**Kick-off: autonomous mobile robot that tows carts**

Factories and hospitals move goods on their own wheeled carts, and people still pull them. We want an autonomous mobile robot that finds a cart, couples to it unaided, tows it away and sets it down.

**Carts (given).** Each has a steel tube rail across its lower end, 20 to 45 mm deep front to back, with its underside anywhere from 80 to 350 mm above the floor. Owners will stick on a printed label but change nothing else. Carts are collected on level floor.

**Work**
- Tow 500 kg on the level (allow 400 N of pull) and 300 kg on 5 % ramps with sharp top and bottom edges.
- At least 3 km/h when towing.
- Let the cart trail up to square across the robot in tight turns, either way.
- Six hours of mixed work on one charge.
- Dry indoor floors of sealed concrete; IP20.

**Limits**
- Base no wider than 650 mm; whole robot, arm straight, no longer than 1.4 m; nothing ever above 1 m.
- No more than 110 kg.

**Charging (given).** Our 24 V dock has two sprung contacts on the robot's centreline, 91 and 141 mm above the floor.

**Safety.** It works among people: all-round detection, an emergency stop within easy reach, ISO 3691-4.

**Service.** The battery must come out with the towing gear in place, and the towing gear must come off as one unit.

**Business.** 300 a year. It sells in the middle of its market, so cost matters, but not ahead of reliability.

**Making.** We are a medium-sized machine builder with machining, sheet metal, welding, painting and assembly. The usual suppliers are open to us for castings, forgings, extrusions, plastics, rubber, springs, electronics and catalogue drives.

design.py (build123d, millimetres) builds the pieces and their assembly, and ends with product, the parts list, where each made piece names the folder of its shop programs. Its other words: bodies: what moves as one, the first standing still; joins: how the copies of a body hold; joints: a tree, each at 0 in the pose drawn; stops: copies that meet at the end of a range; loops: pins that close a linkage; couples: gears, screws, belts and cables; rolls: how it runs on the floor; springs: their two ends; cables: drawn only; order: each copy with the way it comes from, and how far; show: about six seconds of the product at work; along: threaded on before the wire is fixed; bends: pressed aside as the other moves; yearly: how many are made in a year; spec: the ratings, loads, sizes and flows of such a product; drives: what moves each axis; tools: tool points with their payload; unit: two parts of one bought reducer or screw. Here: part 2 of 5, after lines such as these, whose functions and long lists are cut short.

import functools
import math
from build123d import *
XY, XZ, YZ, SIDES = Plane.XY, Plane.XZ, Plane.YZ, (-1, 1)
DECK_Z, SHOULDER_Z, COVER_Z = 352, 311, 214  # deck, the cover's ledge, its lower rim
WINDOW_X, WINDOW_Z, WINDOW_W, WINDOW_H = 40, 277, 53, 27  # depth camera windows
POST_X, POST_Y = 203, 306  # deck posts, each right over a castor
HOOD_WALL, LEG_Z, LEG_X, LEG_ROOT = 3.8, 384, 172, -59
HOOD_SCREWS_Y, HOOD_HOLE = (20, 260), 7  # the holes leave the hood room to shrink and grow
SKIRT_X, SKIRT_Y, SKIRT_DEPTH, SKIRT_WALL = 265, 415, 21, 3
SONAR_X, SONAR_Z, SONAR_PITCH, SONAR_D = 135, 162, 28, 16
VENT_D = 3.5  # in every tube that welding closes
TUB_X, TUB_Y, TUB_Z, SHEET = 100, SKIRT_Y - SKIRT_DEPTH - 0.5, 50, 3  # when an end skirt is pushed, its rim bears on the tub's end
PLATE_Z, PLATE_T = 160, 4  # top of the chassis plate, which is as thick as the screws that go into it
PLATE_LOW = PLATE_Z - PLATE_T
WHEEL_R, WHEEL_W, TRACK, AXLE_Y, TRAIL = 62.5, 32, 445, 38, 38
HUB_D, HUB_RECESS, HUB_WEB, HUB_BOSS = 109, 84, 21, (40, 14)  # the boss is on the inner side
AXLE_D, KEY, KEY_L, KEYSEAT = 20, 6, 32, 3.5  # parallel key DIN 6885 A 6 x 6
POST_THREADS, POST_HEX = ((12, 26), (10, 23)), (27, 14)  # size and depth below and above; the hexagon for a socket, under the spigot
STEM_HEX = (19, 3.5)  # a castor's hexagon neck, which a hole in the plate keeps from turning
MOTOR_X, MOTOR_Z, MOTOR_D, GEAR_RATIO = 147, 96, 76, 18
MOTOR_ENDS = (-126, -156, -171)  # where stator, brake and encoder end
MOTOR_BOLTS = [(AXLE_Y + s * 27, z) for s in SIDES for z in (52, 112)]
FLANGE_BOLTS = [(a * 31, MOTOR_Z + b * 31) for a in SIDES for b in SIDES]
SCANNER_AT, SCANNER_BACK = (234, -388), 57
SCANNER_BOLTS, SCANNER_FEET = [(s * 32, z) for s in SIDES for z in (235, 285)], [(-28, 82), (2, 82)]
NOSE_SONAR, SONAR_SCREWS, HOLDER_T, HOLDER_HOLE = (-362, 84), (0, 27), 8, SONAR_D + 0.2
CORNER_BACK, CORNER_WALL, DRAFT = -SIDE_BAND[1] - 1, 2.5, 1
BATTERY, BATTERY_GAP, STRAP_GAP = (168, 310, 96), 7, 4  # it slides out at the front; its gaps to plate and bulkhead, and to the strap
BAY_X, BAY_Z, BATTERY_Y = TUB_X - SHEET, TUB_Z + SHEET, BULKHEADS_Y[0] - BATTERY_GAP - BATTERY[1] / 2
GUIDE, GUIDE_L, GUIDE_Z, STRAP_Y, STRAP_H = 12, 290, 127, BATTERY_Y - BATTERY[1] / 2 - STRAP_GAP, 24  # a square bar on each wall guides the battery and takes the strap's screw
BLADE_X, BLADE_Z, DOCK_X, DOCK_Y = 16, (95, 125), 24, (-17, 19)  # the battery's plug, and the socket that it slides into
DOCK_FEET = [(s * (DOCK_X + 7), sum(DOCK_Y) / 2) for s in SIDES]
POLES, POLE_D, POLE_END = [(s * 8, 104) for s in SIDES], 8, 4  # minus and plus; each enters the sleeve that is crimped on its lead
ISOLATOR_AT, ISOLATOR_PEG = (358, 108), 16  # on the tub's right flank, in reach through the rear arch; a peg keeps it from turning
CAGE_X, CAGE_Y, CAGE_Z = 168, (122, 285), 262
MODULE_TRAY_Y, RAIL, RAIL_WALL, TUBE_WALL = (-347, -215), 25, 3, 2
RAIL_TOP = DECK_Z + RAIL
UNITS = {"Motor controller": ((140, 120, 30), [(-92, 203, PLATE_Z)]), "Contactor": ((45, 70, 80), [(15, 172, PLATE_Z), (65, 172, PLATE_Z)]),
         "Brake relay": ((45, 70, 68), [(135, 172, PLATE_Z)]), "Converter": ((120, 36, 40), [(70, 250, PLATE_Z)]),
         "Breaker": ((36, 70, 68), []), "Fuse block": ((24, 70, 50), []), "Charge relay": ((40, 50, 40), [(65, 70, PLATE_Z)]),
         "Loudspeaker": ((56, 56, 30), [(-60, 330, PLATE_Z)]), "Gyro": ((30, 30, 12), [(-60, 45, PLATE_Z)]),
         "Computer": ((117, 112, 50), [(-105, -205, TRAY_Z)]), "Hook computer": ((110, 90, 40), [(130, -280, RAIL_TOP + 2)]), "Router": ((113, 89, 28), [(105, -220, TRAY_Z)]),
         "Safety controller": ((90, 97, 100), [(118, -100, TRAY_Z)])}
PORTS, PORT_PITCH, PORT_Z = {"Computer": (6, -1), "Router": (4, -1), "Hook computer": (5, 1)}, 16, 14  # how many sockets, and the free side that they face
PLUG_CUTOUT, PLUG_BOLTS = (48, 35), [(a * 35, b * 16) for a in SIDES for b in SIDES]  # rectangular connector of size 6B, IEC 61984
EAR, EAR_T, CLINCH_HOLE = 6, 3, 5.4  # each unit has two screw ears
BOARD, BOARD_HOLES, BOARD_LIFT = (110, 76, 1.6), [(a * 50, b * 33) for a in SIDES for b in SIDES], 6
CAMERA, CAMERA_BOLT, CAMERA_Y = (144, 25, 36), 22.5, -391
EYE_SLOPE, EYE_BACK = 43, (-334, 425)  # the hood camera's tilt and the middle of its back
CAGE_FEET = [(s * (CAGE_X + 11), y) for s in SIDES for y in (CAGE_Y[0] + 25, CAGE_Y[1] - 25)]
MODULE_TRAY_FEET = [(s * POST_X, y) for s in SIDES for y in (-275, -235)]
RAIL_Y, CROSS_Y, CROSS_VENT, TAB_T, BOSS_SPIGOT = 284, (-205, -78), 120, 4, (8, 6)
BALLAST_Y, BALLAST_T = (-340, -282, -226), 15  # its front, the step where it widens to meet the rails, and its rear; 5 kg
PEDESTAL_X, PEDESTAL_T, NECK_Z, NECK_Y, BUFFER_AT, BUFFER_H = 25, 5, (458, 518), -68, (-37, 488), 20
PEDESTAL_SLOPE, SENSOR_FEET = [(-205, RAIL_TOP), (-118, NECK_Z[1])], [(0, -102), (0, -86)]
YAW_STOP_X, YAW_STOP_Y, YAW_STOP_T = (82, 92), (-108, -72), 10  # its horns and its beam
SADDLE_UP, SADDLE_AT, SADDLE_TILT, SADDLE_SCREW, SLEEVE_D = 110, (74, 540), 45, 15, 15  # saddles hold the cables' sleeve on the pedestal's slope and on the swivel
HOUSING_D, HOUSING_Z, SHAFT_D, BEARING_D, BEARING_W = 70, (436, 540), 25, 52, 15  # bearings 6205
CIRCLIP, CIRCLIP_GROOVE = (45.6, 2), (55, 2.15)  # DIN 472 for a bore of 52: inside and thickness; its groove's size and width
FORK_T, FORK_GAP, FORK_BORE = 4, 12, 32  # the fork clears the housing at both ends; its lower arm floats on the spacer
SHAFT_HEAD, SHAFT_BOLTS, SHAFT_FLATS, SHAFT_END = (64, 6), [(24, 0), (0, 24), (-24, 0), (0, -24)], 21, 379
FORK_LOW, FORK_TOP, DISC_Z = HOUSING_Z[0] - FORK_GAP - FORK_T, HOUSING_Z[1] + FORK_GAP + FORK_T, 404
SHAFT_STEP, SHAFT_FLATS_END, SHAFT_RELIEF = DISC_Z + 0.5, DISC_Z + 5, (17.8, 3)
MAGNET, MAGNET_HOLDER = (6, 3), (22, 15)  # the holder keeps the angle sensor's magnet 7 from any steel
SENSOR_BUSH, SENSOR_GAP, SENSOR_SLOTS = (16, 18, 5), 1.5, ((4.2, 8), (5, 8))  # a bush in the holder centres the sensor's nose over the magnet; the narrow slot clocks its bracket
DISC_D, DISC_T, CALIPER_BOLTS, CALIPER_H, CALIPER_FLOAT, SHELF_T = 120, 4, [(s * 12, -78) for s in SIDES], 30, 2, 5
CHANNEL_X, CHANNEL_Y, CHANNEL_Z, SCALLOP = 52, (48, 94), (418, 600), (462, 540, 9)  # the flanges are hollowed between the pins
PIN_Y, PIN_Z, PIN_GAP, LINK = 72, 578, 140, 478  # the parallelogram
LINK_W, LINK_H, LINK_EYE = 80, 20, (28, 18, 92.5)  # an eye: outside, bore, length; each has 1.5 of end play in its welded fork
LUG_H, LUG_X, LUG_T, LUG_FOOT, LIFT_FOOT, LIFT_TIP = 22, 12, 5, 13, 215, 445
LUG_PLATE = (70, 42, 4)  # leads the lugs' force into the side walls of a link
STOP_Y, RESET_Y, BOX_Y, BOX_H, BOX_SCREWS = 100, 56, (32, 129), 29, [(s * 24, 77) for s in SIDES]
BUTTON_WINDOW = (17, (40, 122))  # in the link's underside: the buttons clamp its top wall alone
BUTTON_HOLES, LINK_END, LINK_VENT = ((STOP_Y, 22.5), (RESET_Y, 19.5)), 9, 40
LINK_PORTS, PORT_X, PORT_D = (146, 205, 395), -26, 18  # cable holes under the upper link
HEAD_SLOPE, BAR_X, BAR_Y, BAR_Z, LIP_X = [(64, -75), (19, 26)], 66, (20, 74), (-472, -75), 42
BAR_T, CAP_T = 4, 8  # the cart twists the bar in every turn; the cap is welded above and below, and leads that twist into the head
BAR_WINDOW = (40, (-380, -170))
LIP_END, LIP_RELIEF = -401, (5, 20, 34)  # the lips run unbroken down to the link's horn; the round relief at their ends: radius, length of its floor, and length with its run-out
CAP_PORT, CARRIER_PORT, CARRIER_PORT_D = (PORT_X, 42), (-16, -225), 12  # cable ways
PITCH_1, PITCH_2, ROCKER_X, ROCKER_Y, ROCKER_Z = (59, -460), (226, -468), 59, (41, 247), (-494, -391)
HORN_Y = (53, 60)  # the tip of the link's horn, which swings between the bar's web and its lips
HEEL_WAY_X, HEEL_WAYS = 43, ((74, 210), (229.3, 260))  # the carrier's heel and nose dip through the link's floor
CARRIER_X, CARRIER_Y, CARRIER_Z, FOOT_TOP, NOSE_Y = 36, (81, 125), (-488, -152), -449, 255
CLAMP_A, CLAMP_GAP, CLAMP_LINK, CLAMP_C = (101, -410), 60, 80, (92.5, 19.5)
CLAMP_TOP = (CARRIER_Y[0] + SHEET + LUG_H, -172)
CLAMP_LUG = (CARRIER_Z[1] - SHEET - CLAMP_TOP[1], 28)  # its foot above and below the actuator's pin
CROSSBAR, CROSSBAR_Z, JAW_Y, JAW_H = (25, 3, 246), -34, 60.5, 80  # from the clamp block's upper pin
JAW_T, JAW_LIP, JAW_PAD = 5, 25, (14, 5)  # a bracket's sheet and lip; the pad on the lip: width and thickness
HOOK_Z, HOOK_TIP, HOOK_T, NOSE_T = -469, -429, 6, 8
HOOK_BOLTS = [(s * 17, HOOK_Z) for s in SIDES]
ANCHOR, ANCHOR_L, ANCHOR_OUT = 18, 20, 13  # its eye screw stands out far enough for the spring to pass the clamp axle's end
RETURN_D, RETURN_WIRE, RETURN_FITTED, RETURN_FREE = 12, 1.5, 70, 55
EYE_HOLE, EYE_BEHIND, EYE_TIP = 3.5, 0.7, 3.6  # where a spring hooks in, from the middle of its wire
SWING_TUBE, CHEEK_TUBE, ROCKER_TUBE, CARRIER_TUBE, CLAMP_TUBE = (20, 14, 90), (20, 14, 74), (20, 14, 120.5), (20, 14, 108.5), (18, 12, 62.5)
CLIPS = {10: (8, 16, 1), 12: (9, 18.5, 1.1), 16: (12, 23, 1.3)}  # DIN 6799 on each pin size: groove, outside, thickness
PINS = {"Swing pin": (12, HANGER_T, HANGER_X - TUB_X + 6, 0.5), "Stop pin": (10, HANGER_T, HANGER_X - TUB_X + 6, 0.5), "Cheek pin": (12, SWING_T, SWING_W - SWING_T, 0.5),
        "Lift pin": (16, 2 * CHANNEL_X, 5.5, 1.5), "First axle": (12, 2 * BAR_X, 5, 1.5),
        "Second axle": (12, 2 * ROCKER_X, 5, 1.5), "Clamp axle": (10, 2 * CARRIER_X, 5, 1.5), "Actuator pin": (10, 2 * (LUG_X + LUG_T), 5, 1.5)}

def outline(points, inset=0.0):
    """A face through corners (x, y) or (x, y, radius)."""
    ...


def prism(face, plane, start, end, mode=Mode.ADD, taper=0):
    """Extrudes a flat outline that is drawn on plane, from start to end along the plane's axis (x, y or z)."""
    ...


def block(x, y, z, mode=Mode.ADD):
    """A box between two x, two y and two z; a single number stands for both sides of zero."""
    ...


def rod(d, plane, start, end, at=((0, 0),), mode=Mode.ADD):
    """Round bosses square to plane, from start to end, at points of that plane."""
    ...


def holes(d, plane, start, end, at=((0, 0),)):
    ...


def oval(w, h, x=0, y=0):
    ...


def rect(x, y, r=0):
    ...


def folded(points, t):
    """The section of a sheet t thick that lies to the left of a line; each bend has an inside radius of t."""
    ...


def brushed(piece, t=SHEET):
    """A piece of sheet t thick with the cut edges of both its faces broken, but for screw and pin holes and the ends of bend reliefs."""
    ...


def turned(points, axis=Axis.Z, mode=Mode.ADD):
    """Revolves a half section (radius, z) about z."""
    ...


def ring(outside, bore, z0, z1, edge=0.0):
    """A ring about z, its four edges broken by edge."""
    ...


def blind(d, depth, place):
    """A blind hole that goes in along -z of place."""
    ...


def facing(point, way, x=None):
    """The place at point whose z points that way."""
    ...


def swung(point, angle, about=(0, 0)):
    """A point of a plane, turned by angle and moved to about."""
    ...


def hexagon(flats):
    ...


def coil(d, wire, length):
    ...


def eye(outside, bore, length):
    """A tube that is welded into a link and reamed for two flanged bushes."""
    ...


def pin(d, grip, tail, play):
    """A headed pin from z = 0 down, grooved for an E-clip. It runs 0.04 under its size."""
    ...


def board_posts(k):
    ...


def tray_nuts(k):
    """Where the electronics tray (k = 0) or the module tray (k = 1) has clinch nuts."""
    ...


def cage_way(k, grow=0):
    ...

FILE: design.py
def make_power_cage():  # a perforated screen round the power parts
    x, top, (front, rear) = CAGE_X - 1, CAGE_Z - 1, CAGE_Y
    with BuildPart() as part:
        prism(folded([(-x - 20, PLATE_Z), (-x, PLATE_Z), (-x, top), (x, top), (x, PLATE_Z), (x + 20, PLATE_Z)], 1), XZ, front + 2, rear - 2)
        prism(folded([(rear, PLATE_Z + 1), (rear, CAGE_Z), (front, CAGE_Z), (front, PLATE_Z + 1)], 1), YZ, 1 - x, x - 1)
        with BuildSketch(XY.offset(top)):
            with Locations((0, (front + rear) / 2)), GridLocations(46, 16, 7, 9):
                SlotOverall(38, 8)
        extrude(amount=1, mode=Mode.SUBTRACT)
        with BuildSketch(XZ.offset(-front)):
            with Locations((0, top - 26)), GridLocations(46, 14, 7, 3):
                SlotOverall(38, 8)
        extrude(amount=front - rear, mode=Mode.SUBTRACT)
        for k, y in enumerate((front, rear - 1)):
            prism(cage_way(k), XZ, y, y + 1, Mode.SUBTRACT)
        holes(4.5, XY, PLATE_Z, PLATE_Z + 1, CAGE_FEET)
    return part.part


def bare_board():
    with BuildPart() as part:
        prism(rect(BOARD[0] / 2, BOARD[1] / 2), XY, 0, BOARD[2])
        holes(3.2, XY, 0, BOARD[2], BOARD_HOLES)
    return part.part


def make_interface_board():
    return bare_board()


def make_driver_board():
    return bare_board()


# ======================================================================== hook module: frame and yaw joint

def tube(w, h, wall, plane, start, end):
    prism(rect(w / 2, h / 2, 1.5 * wall), plane, start, end)
    prism(rect(w / 2 - wall, h / 2 - wall, 0.5 * wall), plane, start, end, Mode.SUBTRACT)


def make_frame_rail():
    with BuildPart() as part:
        tube(RAIL, RAIL, RAIL_WALL, XZ, -RAIL_Y, RAIL_Y)
        holes(3, XY, 0, RAIL, [(0, y) for x, y in MODULE_TRAY_FEET[:2]])
        holes(BOSS_SPIGOT[0] + 0.2, XY, 0, RAIL, [(0, y) for y in HOOD_SCREWS_Y])
    return part.part


def make_cross_tube():
    with BuildPart() as part:
        tube(RAIL, RAIL, RAIL_WALL, YZ, RAIL / 2 - POST_X, POST_X - RAIL / 2)
        holes(VENT_D, XY, -RAIL, 0, [(CROSS_VENT, 0)])
    return part.part


def make_ballast_plate():  # under the module tray; it keeps the front castors down, and leaves the deck bolts free
    (front, knee, rear), x = BALLAST_Y, POST_X - RAIL / 2
    half = [(x - 7, front, 4), (x - 7, knee, 3), (x, knee, 0), (x, rear, 0)]
    with BuildPart() as part:
        prism(outline(half + [(-a, y, r) for a, y, r in half[::-1]]), XY, -BALLAST_T / 2, BALLAST_T / 2)
    return part.part


def make_frame_tab():  # its upright leg closes the end of a rail
    x, y = RAIL / 2, POST_Y - RAIL_Y
    with BuildPart() as part:
        prism(folded([(-y, RAIL), (-y, 0), (15, 0)], TAB_T), YZ, -x, x)
        prism(outline([(x, -y), (x, 15, 6), (-x, 15, 6), (-x, -y)]), XY, 0, RAIL, Mode.INTERSECT)
        holes(11, XY, 0, TAB_T)
    return part.part


def make_hood_boss():  # its spigot sits in the rail
    r, low, top = BOSS_SPIGOT[0] / 2, -BOSS_SPIGOT[1], LEG_Z - HOOD_WALL - RAIL_TOP
    with BuildPart() as part:
        turned([(2.5, low), (r - 0.4, low), (r, low + 0.4), (r, 0), (7, 0), (7, top), (2.5, top)])
    return part.part


def saddle_seats():
    """The two cable saddles, on the pedestal's back and on the swivel's right flange; the cables run along y of each."""
    foot, top = (Vector(0, y, z) for y, z in PEDESTAL_SLOPE)
    up = (top - foot).normalized()
    return [facing(foot + up * SADDLE_UP, (0, -up.Z, up.Y), (1, 0, 0)), facing((-CHANNEL_X, *SADDLE_AT), (-1, 0, 0), (0, *swung((0, 1), -SADDLE_TILT)))]


def saddle_screws(k):
    return [saddle_seats()[k] * Pos(s * SADDLE_SCREW, 0, 0) for s in SIDES]


def make_pedestal_cheek():
    nose, front, rear = -math.sqrt((HOUSING_D / 2) ** 2 - PEDESTAL_X ** 2), CROSS_Y[0] + RAIL / 2, CROSS_Y[1] - RAIL / 2
    with BuildPart() as part:
        prism(outline([PEDESTAL_SLOPE[0], (front, RAIL_TOP), (front, DECK_Z + 5), (rear, DECK_Z + 5), (rear, RAIL_TOP), (NECK_Y, RAIL_TOP), (NECK_Y, NECK_Z[0]),
                       (nose, NECK_Z[0]), (nose, NECK_Z[1]), (*PEDESTAL_SLOPE[1], 8)]), YZ, 0, PEDESTAL_T)
        block((0, PEDESTAL_T), (YAW_STOP_Y[0], NECK_Y), (NECK_Z[0] - YAW_STOP_T - 0.3, NECK_Z[0]), Mode.SUBTRACT)  # takes the yaw stop
        holes(4, YZ, 0, PEDESTAL_T, [BUFFER_AT])
    return part.part


def make_pedestal_back():
    (y0, z0), (y1, z1) = PEDESTAL_SLOPE
    with BuildPart() as part:
        prism(folded([(-HOUSING_D / 2, z1), (y1, z1), (y0 + (y1 - y0) / 20, z0 + (z1 - z0) / 20)], 4), YZ, -PEDESTAL_X, PEDESTAL_X)
        holes(4, XY, z1 - 4, z1, SENSOR_FEET)
        for place in saddle_screws(0):
            blind(4, 4, place)
    return part.part


def make_yaw_stop():  # let into both cheeks; at each end of the swing a flange of the swivel meets one of its horns
    (inner, outer), (back, front), cheek = YAW_STOP_X, YAW_STOP_Y, PEDESTAL_X + PEDESTAL_T
    half = [(cheek + 20, back, 20), (outer, front - 16, 12), (outer, -CHANNEL_X, 1), (inner, -CHANNEL_X, 1), (inner - 4, front, 6), (cheek + 8, front), (cheek + 4, NECK_Y)]
    with BuildPart() as part:
        prism(outline(half + [(-x, *rest) for x, *rest in half[::-1]]), XY, NECK_Z[0] - YAW_STOP_T, NECK_Z[0])
    return part.part


def make_brake_shelf():
    with BuildPart() as part:
        prism(rect(22, (-112, -62), 4), XY, 0, SHELF_T)
        holes(5, XY, 0, SHELF_T, CALIPER_BOLTS)
    return part.part


def yaw_housing(stock=0):
    """With that much left in its bore."""
    r, seat, length = HOUSING_D / 2, BEARING_D / 2 - 0.005, HOUSING_Z[1] - HOUSING_Z[0]
    groove, far = CIRCLIP_GROOVE[0] / 2, BEARING_W + CIRCLIP[1]
    near = far - CIRCLIP_GROOVE[1]
    end = [(seat - stock, far), (groove, far), (groove, near), (seat - stock, near), (seat - stock, 0.5 + stock), (seat + 0.5, 0), (r - 1, 0), (r, 1)]
    with BuildPart() as part:
        turned(end + [(a, length - z) for a, z in end[::-1]])
    return part.part


def make_yaw_housing():  # one bore 52 M7 for both bearings 6205, cut in one pass once the pedestal is welded; each bearing stands on a circlip
    return yaw_housing()


def make_bearing_sleeve():  # its collar centres it in the housing until the shaft is in
    bore, r, collar, length = SHAFT_D / 2 + 0.1, FORK_BORE / 2, BEARING_D / 2 - 1, HOUSING_Z[1] - HOUSING_Z[0] - 2 * BEARING_W
    end = [(bore, 1), (bore + 1, 0), (r - 0.3, 0), (r, 0.3), (r, length / 2 - 3), (collar - 1, length / 2 - 3), (collar, length / 2 - 2)]
    with BuildPart() as part:
        turned(end + [(a, length - z) for a, z in end[::-1]])
    return part.part


def make_yaw_spacer():  # between the lower bearing and the brake disc, through the fork's lower arm
    with BuildPart() as part:
        ring(FORK_BORE - 0.06, SHAFT_D + 0.06, 0, HOUSING_Z[0] - DISC_Z - DISC_T, 0.5)
    return part.part


def make_yaw_shaft():  # its shoulder passes the fork's upper arm and stands on the upper bearing; M20 x 1.5 below
    r, shoulder, head, top, step = SHAFT_D / 2, FORK_BORE / 2 - 0.03, SHAFT_HEAD[0] / 2, FORK_TOP + SHAFT_HEAD[1], SHAFT_STEP
    neck, relief, seat = SHAFT_RELIEF[0] / 2, step - SHAFT_RELIEF[1], HOUSING_Z[1]
    with BuildPart() as part:
        turned([(0, SHAFT_END), (8.8, SHAFT_END), (10, SHAFT_END + 1.2), (10, relief), (neck, relief), (neck, step), (r - 0.5, step), (r, step + 0.5), (r, seat),
                (shoulder - 0.5, seat), (shoulder, seat + 0.5), (shoulder, FORK_TOP), (head, FORK_TOP), (head, top - 0.5), (head - 0.5, top), (0, top)])
        holes(MAGNET_HOLDER[0], XY, top - MAGNET_HOLDER[1], top)
        holes(4.5, XY, FORK_TOP, top, SHAFT_BOLTS)
        for s in SIDES:
            block((s * SHAFT_FLATS / 2, s * 15), 15, (step, SHAFT_FLATS_END), Mode.SUBTRACT)  # they key the brake disc
    return part.part


def make_magnet_holder():  # its top on z = 0
    r, low = MAGNET_HOLDER[0] / 2 - 0.05, -MAGNET_HOLDER[1]
    with BuildPart() as part:
        turned([(0, low), (r - 0.5, low), (r, low + 0.5), (r, 0), (0, 0)])
        holes(SENSOR_BUSH[1], XY, -SENSOR_BUSH[2], 0)
        holes(MAGNET[0] + 0.1, XY, -SENSOR_BUSH[2] - MAGNET[1], 0)
    return part.part


def make_brake_disc():
    with BuildPart() as part:
        rod(DISC_D, XY, 0, DISC_T)
        with BuildSketch():
            Circle(SHAFT_D / 2 + 0.1)
            Rectangle(SHAFT_FLATS + 0.2, 30, mode=Mode.INTERSECT)
            with PolarLocations(32, 6):
                Circle(7)
        extrude(amount=DISC_T, mode=Mode.SUBTRACT)
    return part.part


SHAFT_TOP = FORK_TOP + SHAFT_HEAD[1]
SENSOR_Z = SHAFT_TOP + 4  # underside of the angle sensor's bracket


def make_sensor_bracket():
    with BuildPart() as part:
        prism(folded([(-112, NECK_Z[1]), (-70, NECK_Z[1]), (-70, SENSOR_Z), (22, SENSOR_Z)], SHEET), YZ, -22, 22)
        for size, at in zip(SENSOR_SLOTS, SENSOR_FEET):
            prism(oval(*size, *at), XY, NECK_Z[1], NECK_Z[1] + SHEET, Mode.SUBTRACT)
        holes(16.4, XY, SENSOR_Z, SENSOR_Z + SHEET)
        holes(3, XY, SENSOR_Z, SENSOR_Z + SHEET, [(s * 15, 0) for s in SIDES])
    return part.part


def make_swivel_channel():
    x, (web, tip), (low, high), (start, end, deep) = CHANNEL_X, CHANNEL_Y, CHANNEL_Z, SCALLOP
    hollow = [(tip, start, 10), (tip - deep, start + 2 * deep, 20), (tip - deep, end - 2 * deep, 20), (tip, end, 10)]
    with BuildPart() as part:
        prism(folded([(-x, tip), (-x, web), (x, web), (x, tip)], FORK_T), XY, low, high)
        prism(outline([(web, low), (tip, low, 12), *hollow, (tip, high, 12), (web, high)]), YZ, -x, x, Mode.INTERSECT)
        holes(16.2, YZ, -x, x, [(PIN_Y, PIN_Z), (PIN_Y, PIN_Z - PIN_GAP)])
        for place in saddle_screws(1):
            blind(4, FORK_T, place)
    return part.part


def swivel_arm(bore):
    """The outer face of its plate on z = 0."""
    x, web = 42, CHANNEL_Y[0]
    with BuildPart() as part:
        prism(folded([(-x, 30), (-x, 0), (x, 0), (x, 30)], FORK_T), XZ, -35, web)
        prism(outline([(-35, -1), (web, -1), (web, 30), (-35, 23, 4)]), YZ, -x, x, Mode.INTERSECT)
        holes(bore, XY, 0, FORK_T)
        holes(4, XY, 0, FORK_T, SHAFT_BOLTS)
    return part.part


def make_swivel_arm():  # both arms are bored in line once the fork is welded
    return swivel_arm(FORK_BORE)


def eye_slope(along, out=0):
    """A point (y, z) on the hood camera's seat."""
    return swung((along, out), EYE_SLOPE, EYE_BACK)


def make_module_tray():  # its front edge is bent up into the hood camera's seat
    (front, rear), top = MODULE_TRAY_Y, RAIL_TOP + 2
    half = [(POST_X - 15, front + 4, 6), (POST_X - 15, -RAIL_Y, 4), (POST_X + 12, -RAIL_Y, 4), (POST_X + 12, rear + 5, 6)]  # it leaves the deck bolts free
    knee = eye_slope((front - EYE_BACK[0]) / math.cos(math.radians(EYE_SLOPE)))
    with BuildPart() as part:
        prism(outline(half + [(-x, y, r) for x, y, r in half[::-1]]), XY, RAIL_TOP, top)
        prism(folded([eye_slope(16), knee, (front, RAIL_TOP), (front + 10, RAIL_TOP)], 2), YZ, -40, 40)
        for s in SIDES:
            blind(4.5, 2, facing((s * CAMERA_BOLT, *EYE_BACK), (0, *swung((0, 1), EYE_SLOPE))))
        holes(3.4, XY, RAIL_TOP, top, MODULE_TRAY_FEET)
        holes(CLINCH_HOLE, XY, RAIL_TOP, top, tray_nuts(1))
        holes(4.2, XY, RAIL_TOP, top, board_posts(1))
    return part.part


# ======================================================================== hook module: lift arm

def link_tube():
    """From the inner pin along y, coped to both eyes."""
    tube(LINK_W, LINK_H, TUBE_WALL, XZ, LINK_END, LINK - LINK_END)
    holes(LINK_EYE[0], YZ, -LINK_W, LINK_W, [(0, 0), (LINK, 0)])


def make_upper_link():
    with BuildPart() as part:
        link_tube()
        for y, d in BUTTON_HOLES:
            holes(d, XY, 0, LINK_H, [(0, y)])
        prism(rect(*BUTTON_WINDOW, 6), XY, -LINK_H, 0, Mode.SUBTRACT)
        holes(6, XY, -LINK_H, 0, BOX_SCREWS)
        holes(PORT_D, XY, -LINK_H, 0, [(PORT_X, y) for y in LINK_PORTS])
    return part.part


def make_lower_link():
    with BuildPart() as part:
        link_tube()
        holes(VENT_D, XY, -LINK_H, 0, [(0, LINK_VENT)])
    return part.part


def make_link_eye():
    return eye(*LINK_EYE)


def make_actuator_lug():  # stands on z = 0
    with BuildPart() as part:
        prism(outline([(LUG_FOOT, 0), (11, LUG_H + 11, 11), (-11, LUG_H + 11, 11), (-LUG_FOOT, 0)]), YZ, -LUG_T / 2, LUG_T / 2)
        holes(10.2, YZ, -LUG_T, LUG_T, [(0, LUG_H)])
    return part.part


def make_lug_plate():  # its slots hold two lugs in place for welding
    w, d, t = LUG_PLATE
    with BuildPart() as part:
        prism(rect(w / 2, d / 2, 6), XY, 0, t)
        for s in SIDES:
            block((s * (LUG_X - 0.15), s * (LUG_X + LUG_T + 0.15)), LUG_FOOT + 0.15, (0, t), Mode.SUBTRACT)
    return part.part


def box_body(inset=0):
    with BuildPart() as body:
        prism(rect(34 - inset, (BOX_Y[0] + inset, BOX_Y[1] - inset), 6 - inset), XY, -LINK_H / 2, -LINK_H / 2 - BOX_H + inset, taper=DRAFT)
        fillet(body.edges().group_by(Axis.Z)[0], 3 - inset)
    return body.part


def cable_entry():  # a notch in the rim of the switch box
    top = -LINK_H / 2
    return outline([(-13.5, top), (-26.5, top), (-25.5, top - 18, 4), (-14.5, top - 18, 4)])


def make_switch_box():
    top, floor = -LINK_H / 2, -LINK_H / 2 - BOX_H + 2
    with BuildPart() as part:
        add(box_body())
        add(box_body(2), mode=Mode.SUBTRACT)
        for x, y in BOX_SCREWS:
            prism(oval(10, 10, x, y), XY, floor, top, taper=DRAFT)
            prism(oval(5.5, 5.5, x, y), XY, top, top - BOX_H, Mode.SUBTRACT, DRAFT)
        prism(cable_entry(), XZ, BOX_Y[0], BOX_Y[0] + 3, Mode.SUBTRACT)
    return part.part


def make_lift_pin():
    return pin(*PINS["Lift pin"])


def make_actuator_pin():
    return pin(*PINS["Actuator pin"])


# ======================================================================== hook module: gripper

def make_head_cheek():
    with BuildPart() as part:
        prism(outline([(-20, -PIN_GAP - 20, 20), (BAR_Y[0], -235), (BAR_Y[0], BAR_Z[1]), HEAD_SLOPE[0], (*HEAD_SLOPE[1], 4), (-20, 20, 14)]), YZ, 0, FORK_T)
        holes(16.2, YZ, 0, FORK_T, [(0, 0), (0, -PIN_GAP)])
    return part.part


HEAD_RUN = Vector(HEAD_SLOPE[0]) - Vector(HEAD_SLOPE[1])
HEAD_WEB = (4 - HEAD_RUN.length / 2, HEAD_RUN.length / 2 + FORK_T * HEAD_RUN.X / HEAD_RUN.Y)  # its lower edge stands on the cap, and closes the head against twist


def make_head_web():  # its outer face on z = 0; the marker camera looks through it
    with BuildPart() as part:
        block(CHANNEL_X - FORK_T, HEAD_WEB, (-FORK_T, 0))
        holes(15, XY, -FORK_T, 0)
        holes(3.4, XY, -FORK_T, 0, [(s * 14, 0) for s in SIDES])
    return part.part


def vertical_bar():
    x, (web, lip), (low, high), (r, flat, length) = BAR_X, BAR_Y, BAR_Z, LIP_RELIEF
    floor = lip - 2 * BAR_T - r
    with BuildPart() as part:
        prism(folded([(-x, lip + 2), (-x, web), (x, web), (x, lip + 2)], BAR_T), XY, low, LIP_END)
        prism(folded([(-LIP_X, lip), (-x, lip), (-x, web), (x, web), (x, lip), (LIP_X, lip)], BAR_T), XY, LIP_END, high)
        prism(outline([(lip + 3, LIP_END), (floor, LIP_END, r), (floor, LIP_END - flat, 12), (lip + 3, LIP_END - length)]), YZ, -x, x, Mode.SUBTRACT)
        holes(12.2, YZ, -x, x, [PITCH_1])
        prism(rect(*BAR_WINDOW, 8), XZ, web, web + BAR_T, Mode.SUBTRACT)
    return part.part


def make_vertical_bar():
    return brushed(vertical_bar(), BAR_T)


def make_bar_cap():
    with BuildPart() as part:
        prism(rect(BAR_X - BAR_T, (BAR_Y[0] + BAR_T, BAR_Y[1] - BAR_T), BAR_T), XY, BAR_Z[1] - CAP_T, BAR_Z[1])
        holes(PORT_D, XY, BAR_Z[1] - CAP_T, BAR_Z[1], [CAP_PORT])
    return part.part


def make_horizontal_link_left():  # too deep a channel for the brake: two halves, welded along the middle
    x, (front, rear), (low, high), stop = ROCKER_X, ROCKER_Y, ROCKER_Z, BAR_Y[1] - BAR_T
    with BuildPart() as part:
        prism(folded([(0, low), (x, low), (x, high)], SHEET), XZ, front, rear)
        prism(outline([(front, low), (rear, low), (rear, FOOT_TOP - 4, 12), (115, FOOT_TOP - 4, 50), (stop, high - 26, 20), (HORN_Y[1], high - 13, 6), (HORN_Y[1], high, 1),
                       (HORN_Y[0], high, 1), (front, high - 34, 20)]), YZ, -x, x, Mode.INTERSECT)
        for span in HEEL_WAYS:
            prism(rect(HEEL_WAY_X, span, 3), XY, low, low + SHEET, Mode.SUBTRACT)
        holes(ROCKER_TUBE[0] + 0.1, YZ, -x, x, [PITCH_1])
        holes(12.2, YZ, -x, x, [PITCH_2])
        prism(rect((58, 76), (-482, -474), 2), YZ, -x, x, Mode.SUBTRACT)
    return part.part


def make_horizontal_link_right():
    with BuildPart() as part:
        add(mirror(make_horizontal_link_left(), YZ, mode=Mode.PRIVATE))
    return part.part


def make_first_axle_tube():
    return eye(*ROCKER_TUBE)


def make_second_axle_tube():
    return eye(*CARRIER_TUBE)


def make_first_axle():
    return pin(*PINS["First axle"])


def make_second_axle():
    return pin(*PINS["Second axle"])


UPPER_SPRING, LOWER_SPRING, LOWER_SPRING_RISE = (50, -416), (82, -479), 9.1  # where each return spring meets the shared anchor, and how the lower one slopes


def make_shared_anchor():  # on the first axle's tube; one spring of each pitch joint hooks into it
    (y, z), (uy, uz), (ly, lz) = PITCH_1, UPPER_SPRING, LOWER_SPRING
    with BuildPart() as part:
        prism(outline([(y - 15, lz - 4, 12), (ly + EYE_TIP, lz - 4, 3.5), (ly + EYE_TIP, lz + 4, 3.5), (ly - 6, lz + 4), (y + 14, z + 12, 10),
                       (uy + 4, uz - 4), (uy + 4, uz + EYE_TIP, 3.5), (uy - 4, uz + EYE_TIP, 3.5)]), YZ, -SHEET / 2, SHEET / 2)
        holes(ROCKER_TUBE[0] + 0.1, YZ, -SHEET, SHEET, [PITCH_1])
        holes(EYE_HOLE, YZ, -SHEET, SHEET, [(uy, uz - EYE_BEHIND), (ly - EYE_BEHIND, lz)])
    return part.part


def make_spring_anchor():
    with BuildPart() as part:
        block((-ANCHOR_OUT, ANCHOR - ANCHOR_OUT), ANCHOR / 2, (-ANCHOR_L, 0))
        holes(5, XY, -ANCHOR_L, 0)
    return part.part


def make_return_spring():
    return coil(RETURN_D, RETURN_WIRE, RETURN_FITTED)


def carrier_left():  # too deep a channel for the brake: two halves, welded along the middle
    x, (front, rear), (low, high), bend = CARRIER_X, CARRIER_Y, CARRIER_Z, 2 * SHEET
    lip_end, corner = -245, bend + 1  # each flange stops short of its neighbour's bend
    with BuildPart() as part:
        prism(outline([(front + bend, low + bend), (NOSE_Y, low + bend), (NOSE_Y, FOOT_TOP), (rear, FOOT_TOP, 10), (rear, lip_end - SHEET), (rear - bend, lip_end - SHEET),
                       (rear - bend, high - bend), (front + bend, high - bend)]), YZ, x - SHEET, x)
        prism(folded([(0, front), (x, front), (x, front + 10)], SHEET), XY, low + corner, high - corner)
        prism(folded([(x, rear - 10), (x, rear), (x - 15, rear)], SHEET), XY, lip_end, high - corner)
        prism(folded([(0, low), (x, low), (x, low + 10)], SHEET), XZ, front + corner, NOSE_Y)
        prism(folded([(x, high - 10), (x, high), (0, high)], SHEET), XZ, front + corner, rear - corner)
        holes(10.2, YZ, 0, x, [CLAMP_A, (CLAMP_A[0], CLAMP_A[1] - CLAMP_GAP)])
        holes(CARRIER_TUBE[0] + 0.1, YZ, x - SHEET, x, [PITCH_2])
        holes(16, YZ, x - SHEET, x, [CLAMP_TOP])  # the actuator's pin goes in here
    return part.part


def make_carrier_left():
    return brushed(carrier_left())


def carrier_right(left):
    with BuildPart() as part:
        add(mirror(left, YZ, mode=Mode.PRIVATE))
        holes(CARRIER_PORT_D, XZ, CARRIER_Y[0], CARRIER_Y[0] + SHEET, [CARRIER_PORT])
    return part.part


def make_carrier_right():
    return carrier_right(make_carrier_left())


def make_carrier_nose():
    x, low = CARRIER_X - SHEET, CARRIER_Z[0] + SHEET
    with BuildPart() as part:
        prism(outline([(x, low, SHEET), (x, FOOT_TOP), (-x, FOOT_TOP), (-x, low, SHEET)]), XZ, NOSE_Y - NOSE_T, NOSE_Y)
        holes(8, XZ, NOSE_Y - NOSE_T, NOSE_Y, HOOK_BOLTS)
    return part.part


def make_carrier_top():  # the cart's rail lies on it
    x, rear = CARRIER_X - SHEET, NOSE_Y - NOSE_T
    with BuildPart() as part:
        block(x, (rear - 55, rear), (FOOT_TOP - SHEET, FOOT_TOP))
        prism(oval(44, 60, 0, rear - 60), XY, FOOT_TOP - SHEET, FOOT_TOP, Mode.SUBTRACT)
    return part.part

def make_clamp_lug():  # stands on the carrier's web, z = 0, and bears under its top flange, which takes the actuator's thrust
    above, below = CLAMP_LUG
    with BuildPart() as part:
        prism(outline([(below, 0), (below, SHEET), (11, 13, 8), (11, LUG_H + 11, 11), (-above, LUG_H + 11), (-above, 0)]), YZ, -LUG_T / 2, LUG_T / 2)
        holes(10.2, YZ, -LUG_T, LUG_T, [(0, LUG_H)])
    return part.part


def make_hook_plate():  # its back on y = 0
    with BuildPart() as part:
        prism(rect(30, (HOOK_Z - 15, HOOK_Z + 15), 4), XZ, 0, HOOK_T)
        holes(9, XZ, 0, HOOK_T, HOOK_BOLTS)
    return part.part


def make_hook():  # it stands on its plate, and rises behind the cart's rail
    low, high = HOOK_Z - 15, HOOK_Z + 15
    with BuildPart() as part:
        prism(outline([(HOOK_T, low), (20, low, 8), (20, high + 3, 20), (9, HOOK_TIP, 2), (0, HOOK_TIP, 3), (0, high), (HOOK_T, high)]), YZ, -HOOK_T / 2, HOOK_T / 2)
    return part.part


def make_upper_clamp_link():
    with BuildPart() as part:
        prism(outline([(-13, -13, 12), (CLAMP_LINK + 8, -13, 13), (CLAMP_C[0] + 21, CLAMP_C[1] + 15, 11), (-13, 11, 12)]), YZ, -LUG_T / 2, LUG_T / 2)
        holes(CLAMP_TUBE[0] + 0.1, YZ, -LUG_T, LUG_T, [(0, 0), (CLAMP_LINK, 0)])
        holes(10.2, YZ, -LUG_T, LUG_T, [CLAMP_C])
    return part.part


def make_lower_clamp_link():
    with BuildPart() as part:
        prism(oval(CLAMP_LINK + 26, 26, CLAMP_LINK / 2), YZ, -LUG_T / 2, LUG_T / 2)
        holes(CLAMP_TUBE[0] + 0.1, YZ, -LUG_T, LUG_T, [(0, 0), (CLAMP_LINK, 0)])
    return part.part


def make_clamp_tube():
    return eye(*CLAMP_TUBE)


def make_clamp_axle():
    return pin(*PINS["Clamp axle"])


BLOCK_BACK = 20  # the clamp block's web, behind its pins


def make_clamp_block():  # from its upper pin
    x, low = CARRIER_X, -CLAMP_GAP - 11
    with BuildPart() as part:
        prism(folded([(x, -12), (x, BLOCK_BACK), (-x, BLOCK_BACK), (-x, -12)], SHEET), XY, low, 12)
        prism(outline([(-12, low, 6), (BLOCK_BACK, low), (BLOCK_BACK, 12), (-12, 12, 6)]), YZ, -x, x, Mode.INTERSECT)
        holes(10.2, YZ, -x, x, [(0, 0), (0, -CLAMP_GAP)])
    return part.part


def make_crossbar():
    side, wall, length = CROSSBAR
    with BuildPart() as part:
        tube(side, side, wall, YZ, -length / 2, length / 2)
        holes(VENT_D, XY, -side, 0)
    return part.part


JAW_X, JAW_TOP = CROSSBAR[2] / 2 + JAW_T, CROSSBAR_Z + CROSSBAR[0] / 2


def make_bracket_left():  # presses the cart's rail against the hook
    x, top = JAW_X, JAW_TOP
    with BuildPart() as part:
        prism(folded([(x, BLOCK_BACK), (x, JAW_Y), (x - JAW_LIP, JAW_Y)], JAW_T), XY, top - JAW_H, top)
        prism(outline([(BLOCK_BACK, top, 2), (BLOCK_BACK, top - CROSSBAR[0] - 8, 6), (JAW_Y - 2 * JAW_T - 4, top - JAW_H), (JAW_Y, top - JAW_H), (JAW_Y, top)]), YZ, 0, x, Mode.INTERSECT)
    return part.part


def make_bracket_right():
    with BuildPart() as part:
        add(mirror(make_bracket_left(), YZ, mode=Mode.PRIVATE))
    return part.part


# ======================================================================== bought parts

SCREW_HEADS = {"ISO4762": {3: (5.5, 3), 4: (7, 4), 5: (8.5, 5), 6: (10, 6), 8: (13, 8), 10: (16, 10)}, "ISO7380": {3: (5.7, 1.65), 4: (7.6, 2.2), 5: (9.5, 2.75), 6: (10.5, 3.3)}, "TAPPING": {2.9: (5.6, 2.2)}}


@functools.cache
def screw(name):
    standard, size = name.split()
    d, length = (float(v) for v in size.lstrip("M").split("x"))
    head, high = SCREW_HEADS[standard][d]
    crown = [(head / 2, high, 0.1 * d)] if standard == "ISO4762" else [(head / 2, 0.2 * high), (0.33 * head, high, 0.4 * d)]
    with BuildPart() as part:
        turned([(0, -length), (0.4 * d, -length), (d / 2, 0.1 * d - length), (d / 2, 0), (head / 2, 0), *crown, (0, high)])
        with BuildSketch(XY.offset(high)):
            RegularPolygon((0.4 if standard == "ISO4762" else 0.3) * d, 6, major_radius=False)
        extrude(amount=-0.55 * high, mode=Mode.SUBTRACT)
    return part.part


def washer(outside, bore, z1, z0=0):
    with BuildPart() as part:
        ring(outside, bore, z0, z1)
    return part.part


def slug(d, z0, z1):
    with BuildPart() as part:
        turned([(0, z0), (d / 2 - 0.3, z0), (d / 2, z0 + 0.3), (d / 2, z1 - 0.3), (d / 2 - 0.3, z1), (0, z1)])
    return part.part


def nut(d, flats, high):
    with BuildPart() as part:
        with BuildSketch():
            RegularPolygon(flats / 2, 6, major_radius=False)
            Circle(d / 2, mode=Mode.SUBTRACT)
        extrude(amount=high)
    return part.part


def hex_bolt(d, flats, high, length):
    with BuildPart() as part:
        turned([(0, -length), (d / 2 - 0.6, -length), (d / 2, 0.6 - length), (d / 2, 0), (0, 0)])
        prism(hexagon(flats), XY, 0, high)
    return part.part


def clinch_nut():
    with BuildPart() as part:
        turned([(2, -0.9), (CLINCH_HOLE / 2, -0.9), (CLINCH_HOLE / 2, 0), (3.95, 0), (3.95, 2), (2, 2)])
    return part.part


def e_clip(d):
    groove, outside, t = CLIPS[d]
    with BuildPart() as part:
        ring(outside, groove, 0, t)
        prism(outline([(0, -0.42 * groove), (0.4 * groove, -0.42 * groove), (outside, -0.6 * groove), (outside, 0.6 * groove), (0.4 * groove, 0.42 * groove), (0, 0.42 * groove)]), XY, 0, t, Mode.SUBTRACT)
    return part.part


def bush(d):
    """A flanged polymer plain bearing, ISO 3547: the flange stands on z = 0."""
    with BuildPart() as part:
        turned([(d / 2 + 0.02, -12), (d / 2 + 0.7, -12), (d / 2 + 1.03, -11.5), (d / 2 + 1.03, 0), (d / 2 + 4, 0), (d / 2 + 4, 0.5), (d / 2 + 3.5, 1), (d / 2 + 0.02, 1)])
    return part.part


GEARBOX_X = 39  # half its width


def make_gearbox():
    with BuildPart() as part:
        prism(outline([(AXLE_Y + 36, 43, 8), (AXLE_Y + 36, 131, 12), (AXLE_Y - 36, 131, 4), (AXLE_Y - 36, 43, 8)]), YZ, -GEARBOX_X, GEARBOX_X)
        rod(58, YZ, 4 - GEARBOX_X, GEARBOX_X - 4, [(AXLE_Y, WHEEL_R)])
        rod(36, YZ, -GEARBOX_X - 4, GEARBOX_X + 4, [(AXLE_Y, WHEEL_R)])  # pilots, with the output bearings and lip seals
        prism(rect(37, (MOTOR_Z - 37, MOTOR_Z + 37), 6), XZ, -10, 0)
        holes(5, XZ, -10, 0, FLANGE_BOLTS)
        rod(60, XZ, 0, 3, [(0, MOTOR_Z)])
        holes(25.1, YZ, -GEARBOX_X - 4, GEARBOX_X + 4, [(AXLE_Y, WHEEL_R)])
        holes(51, YZ, -10.5, 10.5, [(AXLE_Y, WHEEL_R)])
        holes(16.1, XZ, -10, AXLE_Y + 28, [(0, MOTOR_Z)])
        for s in SIDES:
            holes(6, YZ, s * GEARBOX_X, s * (GEARBOX_X - 12), MOTOR_BOLTS)
    return part.part


def make_motor_stator():
    with BuildPart() as part:
        rod(MOTOR_D, XZ, MOTOR_ENDS[0], -18, [(0, MOTOR_Z)])
        prism(rect(37, (MOTOR_Z - 37, MOTOR_Z + 37), 6), XZ, -18, -10)
        holes(5.5, XZ, -18, -10, FLANGE_BOLTS)
        holes(46, XZ, MOTOR_ENDS[0] + 10, -20, [(0, MOTOR_Z)])
        holes(10.1, XZ, MOTOR_ENDS[0], -10, [(0, MOTOR_Z)])
    return part.part


def make_motor_rotor():  # its shaft ends in a flat
    with BuildPart() as part:
        rod(10, XZ, MOTOR_ENDS[1] - 6, 12, [(0, MOTOR_Z)])
        rod(45, XZ, MOTOR_ENDS[0] + 10.5, -20.5, [(0, MOTOR_Z)])
        block(6, (-9.5, 12), (MOTOR_Z + 4, MOTOR_Z + 6), Mode.SUBTRACT)
    return part.part


def make_worm():
    with BuildPart() as part:
        rod(16, XZ, -9, AXLE_Y + 27.5, [(0, MOTOR_Z)])
        holes(10, XZ, -9, 13, [(0, MOTOR_Z)])
        block(3.5, (-9, 13), (MOTOR_Z + 4, MOTOR_Z + 5.5))
    return part.part


def make_motor_brake():
    back, front, _ = MOTOR_ENDS
    with BuildPart() as part:
        rod(MOTOR_D - 2, XZ, front, back, [(0, MOTOR_Z)])
        holes(10.1, XZ, front, back, [(0, MOTOR_Z)])
        holes(5, XZ, front, front + 3, [swung((30, 0), a, (0, MOTOR_Z)) for a in (30, 150, 270)])
        rod(14, XZ, front - 14, front, [(0, MOTOR_Z + 28)])  # the hand release, reached through the front arch
    return part.part


def make_motor_encoder():
    _, back, front = MOTOR_ENDS
    with BuildPart() as part:
        rod(38, XZ, front, back, [(0, MOTOR_Z)])
        holes(10.1, XZ, back - 7, back, [(0, MOTOR_Z)])
    return part.part


HUB_AT = TRACK / 2 - WHEEL_W / 2 - MOTOR_X  # from the gearbox's middle
HUB_SEAT, AXLE_END = HUB_AT - HUB_BOSS[1], HUB_AT + HUB_WEB - 0.5
KEY_AT = (HUB_SEAT + AXLE_END) / 2


def make_output_shaft():  # with its worm wheel
    r, back = AXLE_D / 2 - 0.01, -GEARBOX_X - 3
    with BuildPart() as part:
        turned([(0, back), (12.5, back), (12.5, -10), (25, -10), (25, 10), (12.5, 10), (12.5, HUB_SEAT), (r, HUB_SEAT), (r, AXLE_END - 0.5), (r - 0.5, AXLE_END), (0, AXLE_END)])
        holes(6, XY, AXLE_END - 16, AXLE_END)
        prism(oval(KEY - 0.03, KEY_L, 0, KEY_AT), YZ, AXLE_D / 2 - KEYSEAT, AXLE_D, Mode.SUBTRACT)  # keyseat 6 P9
    return part.part


def make_key():
    with BuildPart() as part:
        prism(oval(KEY, KEY_L, 0, KEY_AT), YZ, AXLE_D / 2 - KEYSEAT, AXLE_D / 2 - KEYSEAT + KEY)
    return part.part


def make_castor_stem():  # with the swivel's double ball race; its collar bears under the plate, and its hexagon neck sits in it
    top = PLATE_Z + POST_THREADS[0][1] - 3
    with BuildPart() as part:
        turned([(0, 131), (12, 131), (12, 135), (8, 135), (8, PLATE_LOW - 10), (27, PLATE_LOW - 10), (27, PLATE_LOW - 9), (18, PLATE_LOW - 9), (18, PLATE_LOW), (6, PLATE_LOW), (6, top - 1), (5, top), (0, top)])
        prism(hexagon(STEM_HEX[0]), XY, PLATE_LOW, PLATE_LOW + STEM_HEX[1])
    return part.part


def make_castor_fork():  # trails toward +y
    top, axle = PLATE_LOW - 10.1, (TRAIL, WHEEL_R)
    with BuildPart() as part:
        prism(outline([(-26, top - 6), (-24, 105, 40), (TRAIL + 2, WHEEL_R - 36, 14), (TRAIL + 26, WHEEL_R + 2, 14), (26, 118, 40), (28, top - 6)]), YZ, -24, 24)
        fillet([e for f in part.faces().filter_by(Axis.X) for e in f.edges() if e.center().Z < top - 7], 4)
        turned([(0, 127), (27, 127, 3), (29, top, 3), (0, top)])
        holes(2 * WHEEL_R + 5, YZ, -WHEEL_W / 2 - 1, WHEEL_W / 2 + 1, [axle])
        for s in SIDES:  # the domed thread guards
            with Locations(facing((s * (WHEEL_W / 2 + 0.2), *axle), (s, 0, 0))):
                add(thread_guard())
        rod(12, YZ, -20, 20, [axle])
        holes(16.1, XY, 135, top)
        holes(24.2, XY, 130.9, 135.1)
    return part.part


@functools.cache
def thread_guard():
    with BuildPart() as part:
        turned([(0, 0), (44, 0), (44, 1.5), (22, 6, 100), (0, 6)])
    return part.part


def make_castor_wheel():
    with BuildPart() as part:
        turned([(6.05, -WHEEL_W / 2), (52, -WHEEL_W / 2), (52, WHEEL_W / 2), (6.05, WHEEL_W / 2)])
    return part.part


def make_castor_tyre():
    with BuildPart() as part:
        turned([(52, -WHEEL_W / 2), (WHEEL_R, -WHEEL_W / 2, 9), (WHEEL_R, WHEEL_W / 2, 9), (52, WHEEL_W / 2)])
    return part.part


def make_scanner_body():  # it hangs upside down, its back toward +y
    with BuildPart() as part:
        prism(outline([(47, -47, 47), (47, SCANNER_BACK, 4), (-47, SCANNER_BACK, 4), (-47, -47, 47)]), XY, COVER_Z, 303)
        holes(5, XZ, SCANNER_BACK - 9, SCANNER_BACK, SCANNER_BOLTS)
    return part.part


def make_scanner_optics():
    with BuildPart() as part:
        turned([(0, 150), (51, 150), (51, 153), (46, 153), (47, 157), (47, 176, 3), (44, 179), (34, 207), (42, 208), (42, COVER_Z), (0, COVER_Z)])
    return part.part


def make_depth_camera():  # its back on y = 0; it looks toward -y
    w, d, h = CAMERA
    with BuildPart() as part:
        prism(rect(w / 2, h / 2, 8), XZ, -d, 0)
        holes(11, XZ, -d, 2 - d, [(s * WINDOW_X + x, 0) for s in SIDES for x in (-9, 9)])
        holes(4, XZ, -8, 0, [(s * CAMERA_BOLT, 0) for s in SIDES])
        holes(4, XY, -h / 2, 8 - h / 2, [(s * CAMERA_BOLT, -d / 2) for s in SIDES])
    return part.part


def make_sonar():  # a sender and a receiver on one board
    cans = [(s * SONAR_PITCH / 2, 0) for s in SIDES]
    with BuildPart() as part:
        block(23, 10, (-1.6, 0))
        block(6, 4, (-7, -1.6))
        rod(SONAR_D - 0.1, XY, 0, HOLDER_T + SKIRT_WALL, cans)
        holes(12, XY, 6, HOLDER_T + SKIRT_WALL, cans)
        holes(4, XY, -1.6, 0)
    return part.part


def make_sonar_mesh():
    with BuildPart() as part:
        rod(12, XY, 6, HOLDER_T + SKIRT_WALL - 0.5)
    return part.part


def panel_part(kind, d=19, behind=30):
    """A button, key switch or socket for a round panel hole; the panel's face is z = 0."""
    with BuildPart() as part:
        turned([(0, -behind), (d / 2 - 1, -behind), (d / 2 - 1, 4 - behind), (d / 2, 4 - behind), (d / 2, 0), (13, 0), (13, 2), (11, 3), (10.5, 5, 1.5), (0, 5.5)])
        if kind == "key switch":
            block(0.8, 4, (-8, 6), Mode.SUBTRACT)
        if kind == "raised button":
            turned([(0, 2), (12, 2), (12, 11, 2), (0, 11)])
        if kind == "socket":
            holes(4, XY, -8, 6, [swung((5, 0), a) for a in (90, 210, 330)])
    return part.part


def make_stop_button():  # the panel's face is z = 0
    with BuildPart() as part:
        turned([(0, 22), (14, 22), (19, 27), (20, 38, 4), (0, 41)])
    return part.part


def make_stop_body():  # a 22 mm operator, IEC 60947-5-1: it clamps 1 to 6
    with BuildPart() as part:
        turned([(0, -16), (10, -16), (10, -7), (11, -7), (11, 2), (14.5, 2), (14.5, 12), (12, 14), (12, 22), (0, 22)])
    return part.part


def make_stop_base():
    with BuildPart() as part:
        turned([(11, 0), (30, 0), (30, 2, 1), (11, 2)])
    return part.part


def make_stop_contacts():  # two normally closed blocks on their holder, which locks on the operator
    with BuildPart() as part:
        prism(rect(15, 20, 3), XY, -44, -7)
        holes(20, XY, -16, -7)
    return part.part


def make_battery():
    w, d, h = BATTERY
    with BuildPart() as part:
        prism(rect(w / 2, d / 2, 6), XY, 0, h)
        block(BLADE_X, (d / 2, d / 2 + 22), tuple(z - BAY_Z for z in BLADE_Z))  # its plug: two power poles and RS-485
        rod(POLE_D, XZ, d / 2, POLE_END - BATTERY_Y, [(x, z - BAY_Z) for x, z in POLES])
        prism(folded([(-50, -d / 2), (-50, -d / 2 - 22), (50, -d / 2 - 22), (50, -d / 2)], 6), XY, 14, 28)  # the handle by which it is drawn
    return part.part


def make_battery_socket():  # it hangs through the plate; its contacts float, and find the battery's plug
    with BuildPart() as part:
        prism(rect(DOCK_X, DOCK_Y, 2), XY, BLADE_Z[0] - 7, PLATE_Z + 16)
        prism(rect(DOCK_X + 14, DOCK_Y, 4), XY, PLATE_Z, PLATE_Z + 4)
        block(BLADE_X + 0.5, (DOCK_Y[0], DOCK_Y[0] + 13), (BLADE_Z[0] - 0.5, BLADE_Z[1] + 0.5), Mode.SUBTRACT)
        holes(POLE_D + 0.1, XZ, *DOCK_Y, POLES)
        holes(4.5, XY, PLATE_Z, PLATE_Z + 4, DOCK_FEET)
    return part.part


def make_isolator():  # the wall's outer face is z = 0; two M8 studs behind
    with BuildPart() as part:
        prism(rect(20, 18, 4), XY, -31, -SHEET)
        rod(22, XY, -SHEET, 7)
        rod(4, XY, -SHEET, -0.5, [(-ISOLATOR_PEG, 0)])
        rod(8, XY, -47, -31, [(s * 10, 0) for s in SIDES])
        holes(10, XY, -8, 7)
        holes(10.6, XY, -7, -5)  # the knob snaps in here
    return part.part


def make_isolator_knob():  # it comes out when the battery is off
    with BuildPart() as part:
        rod(9.9, XY, -8, 7)
        rod(10.5, XY, -6.9, -5.1)
        rod(22, XY, 7, 9)
        prism(rect(14, 3.5, 3), XY, 9, 18)
    return part.part


def make_battery_pad():  # 6 thick; the strap squeezes it by a third
    with BuildPart() as part:
        block(60, (0, 6), STRAP_H / 2)
    return part.part


def make_jaw_pad():  # on y = 0
    with BuildPart() as part:
        block(JAW_PAD[0] / 2, (0, JAW_PAD[1]), (-JAW_H, 0))
    return part.part


def make_battery_buffer():  # above and behind the battery: 8 thick in a gap of 7
    with BuildPart() as part:
        block(20, 20, (0, 8))
    return part.part


def ports(name):
    """The middles of a unit's network, USB and supply sockets, from the middle of its foot."""
    (w, d, h), (count, side) = UNITS[name][0], PORTS[name]
    return [((k - (count - 1) / 2) * PORT_PITCH, side * d / 2, PORT_Z) for k in range(count)]


def unit(name):
    """An electrical unit on z = 0, with two screw ears and its sockets or terminals."""
    (w, d, h), _ = UNITS[name]
    with BuildPart() as part:
        prism(rect(w / 2, d / 2, {"Loudspeaker": 26, "Computer": 10, "Router": 8}.get(name, 2)), XY, 0, h)
        prism(rect(8, d / 2 + 2 * EAR - 1, 3), XY, 0, EAR_T)
        holes(4.5, XY, 0, EAR_T, [(0, s * (d / 2 + EAR)) for s in SIDES])
        if name in ("Motor controller", "Converter"):  # cooling ribs
            for k in range(-5, 6):
                block((k * 10 - 3, k * 10 + 3), d / 2 - 6, (h - 8, h), Mode.SUBTRACT)
        elif name == "Loudspeaker":
            turned([(0, h - 12), (10, h - 12), (24, h), (0, h)], mode=Mode.SUBTRACT)
        elif name in PORTS:
            for x, y, z in ports(name):
                block((x - 7, x + 7), (y - 10, y + 10), (z - 6, z + 6), Mode.SUBTRACT)
        elif name != "Gyro":  # stepped terminal rows
            for s in SIDES:
                block(w, (s * (d / 2 - 14), s * d), (h - 22, h), Mode.SUBTRACT)
            holes(6, XY, h - 28, h, [(x, s * (d / 2 - 7)) for s in SIDES for x in range(8 - w // 2, w // 2 - 4, 10)])
    return part.part


def make_deck_socket():  # its flange on z = 0
    with BuildPart() as part:
        prism(rect(40, 21.5, 4), XY, 0, 4)
        prism(rect(30, 21.5, 4), XY, 4, 29)
        prism(rect(22, 17, 2), XY, -12, 0)
        prism(rect(22, 17, 2), XY, 19, 29, Mode.SUBTRACT)
        holes(4.5, XY, 0, 4, PLUG_BOLTS)
    return part.part


def make_deck_plug():  # in its hood, with a gland on top and the lever that locks it on the socket
    with BuildPart() as part:
        prism(rect(30, 21.5, 4), XY, 29, 69)
        prism(rect(21.9, 16.9, 2), XY, 19.5, 29)
        rod(30, XY, 69, 84)
        prism(folded([(-30, -8), (-30, 24), (30, 24), (30, -8)], 2), XY, 29, 39)
    return part.part


def edge_trim(k):
    """Grips the edge of a cable way in the power cage, whose wall is y = 0 to 1."""
    with BuildPart() as part:
        prism(cage_way(k, 4), XZ, -1.5, 2.5)
        prism(cage_way(k, -2), XZ, -1.5, 2.5, Mode.SUBTRACT)
        prism((cage_way(k, 5) - cage_way(k)).face(), XZ, 0.15, 0.85, Mode.SUBTRACT)
        block(CAGE_X, 3, (PLATE_Z, PLATE_Z + 2), Mode.SUBTRACT)
    return part.part


CALIPER_Z = RAIL_TOP + SHELF_T


def make_brake_caliper():  # it straddles the disc from -y, and floats on its two guides
    low, top = CALIPER_Z + CALIPER_FLOAT, CALIPER_Z + CALIPER_H
    with BuildPart() as part:
        prism(rect(22, (-92, -46), 6), XY, low, top + 2.5)
        block(23, (-DISC_D / 2 - 2, 0), (DISC_Z - 0.3, DISC_Z + DISC_T + 0.3), Mode.SUBTRACT)
        rod(28, XZ, -122, -92, [(0, low + 15)])  # the release coil
        holes(8.1, XY, low, top, CALIPER_BOLTS)
        holes(12, XY, top - CALIPER_FLOAT, top + 2.5, CALIPER_BOLTS)
    return part.part


def make_angle_sensor():  # its nose runs in the bush
    r, nose = SENSOR_BUSH[0] / 2 - 0.02, SHAFT_TOP - SENSOR_BUSH[2] + SENSOR_GAP - SENSOR_Z - SHEET
    with BuildPart() as part:
        prism(rect(20, 18, 5), XY, 0, 4)
        rod(22, XY, 4, 14)
        turned([(0, nose), (r - 0.5, nose), (r, nose + 0.5), (r, 0), (0, 0)])
        holes(3.4, XY, 0, 4, [(s * 15, 0) for s in SIDES])
    return part.part


def make_circlip():  # as it sits in its groove
    with BuildPart() as part:
        ring(CIRCLIP_GROOVE[0], CIRCLIP[0], 0, CIRCLIP[1])
        rod(6, XY, 0, CIRCLIP[1], [(s * 9.5, 22) for s in SIDES])
        holes(2.5, XY, 0, CIRCLIP[1], [(s * 9.5, 22) for s in SIDES])
        block(6.8, (0, 30), (0, CIRCLIP[1]), Mode.SUBTRACT)
    return part.part


def make_buffer():
    with BuildPart() as part:
        turned([(0, -6), (2, -6), (2, 0), (7.5, 0), (6.5, BUFFER_H, 2), (0, BUFFER_H)])
    return part.part
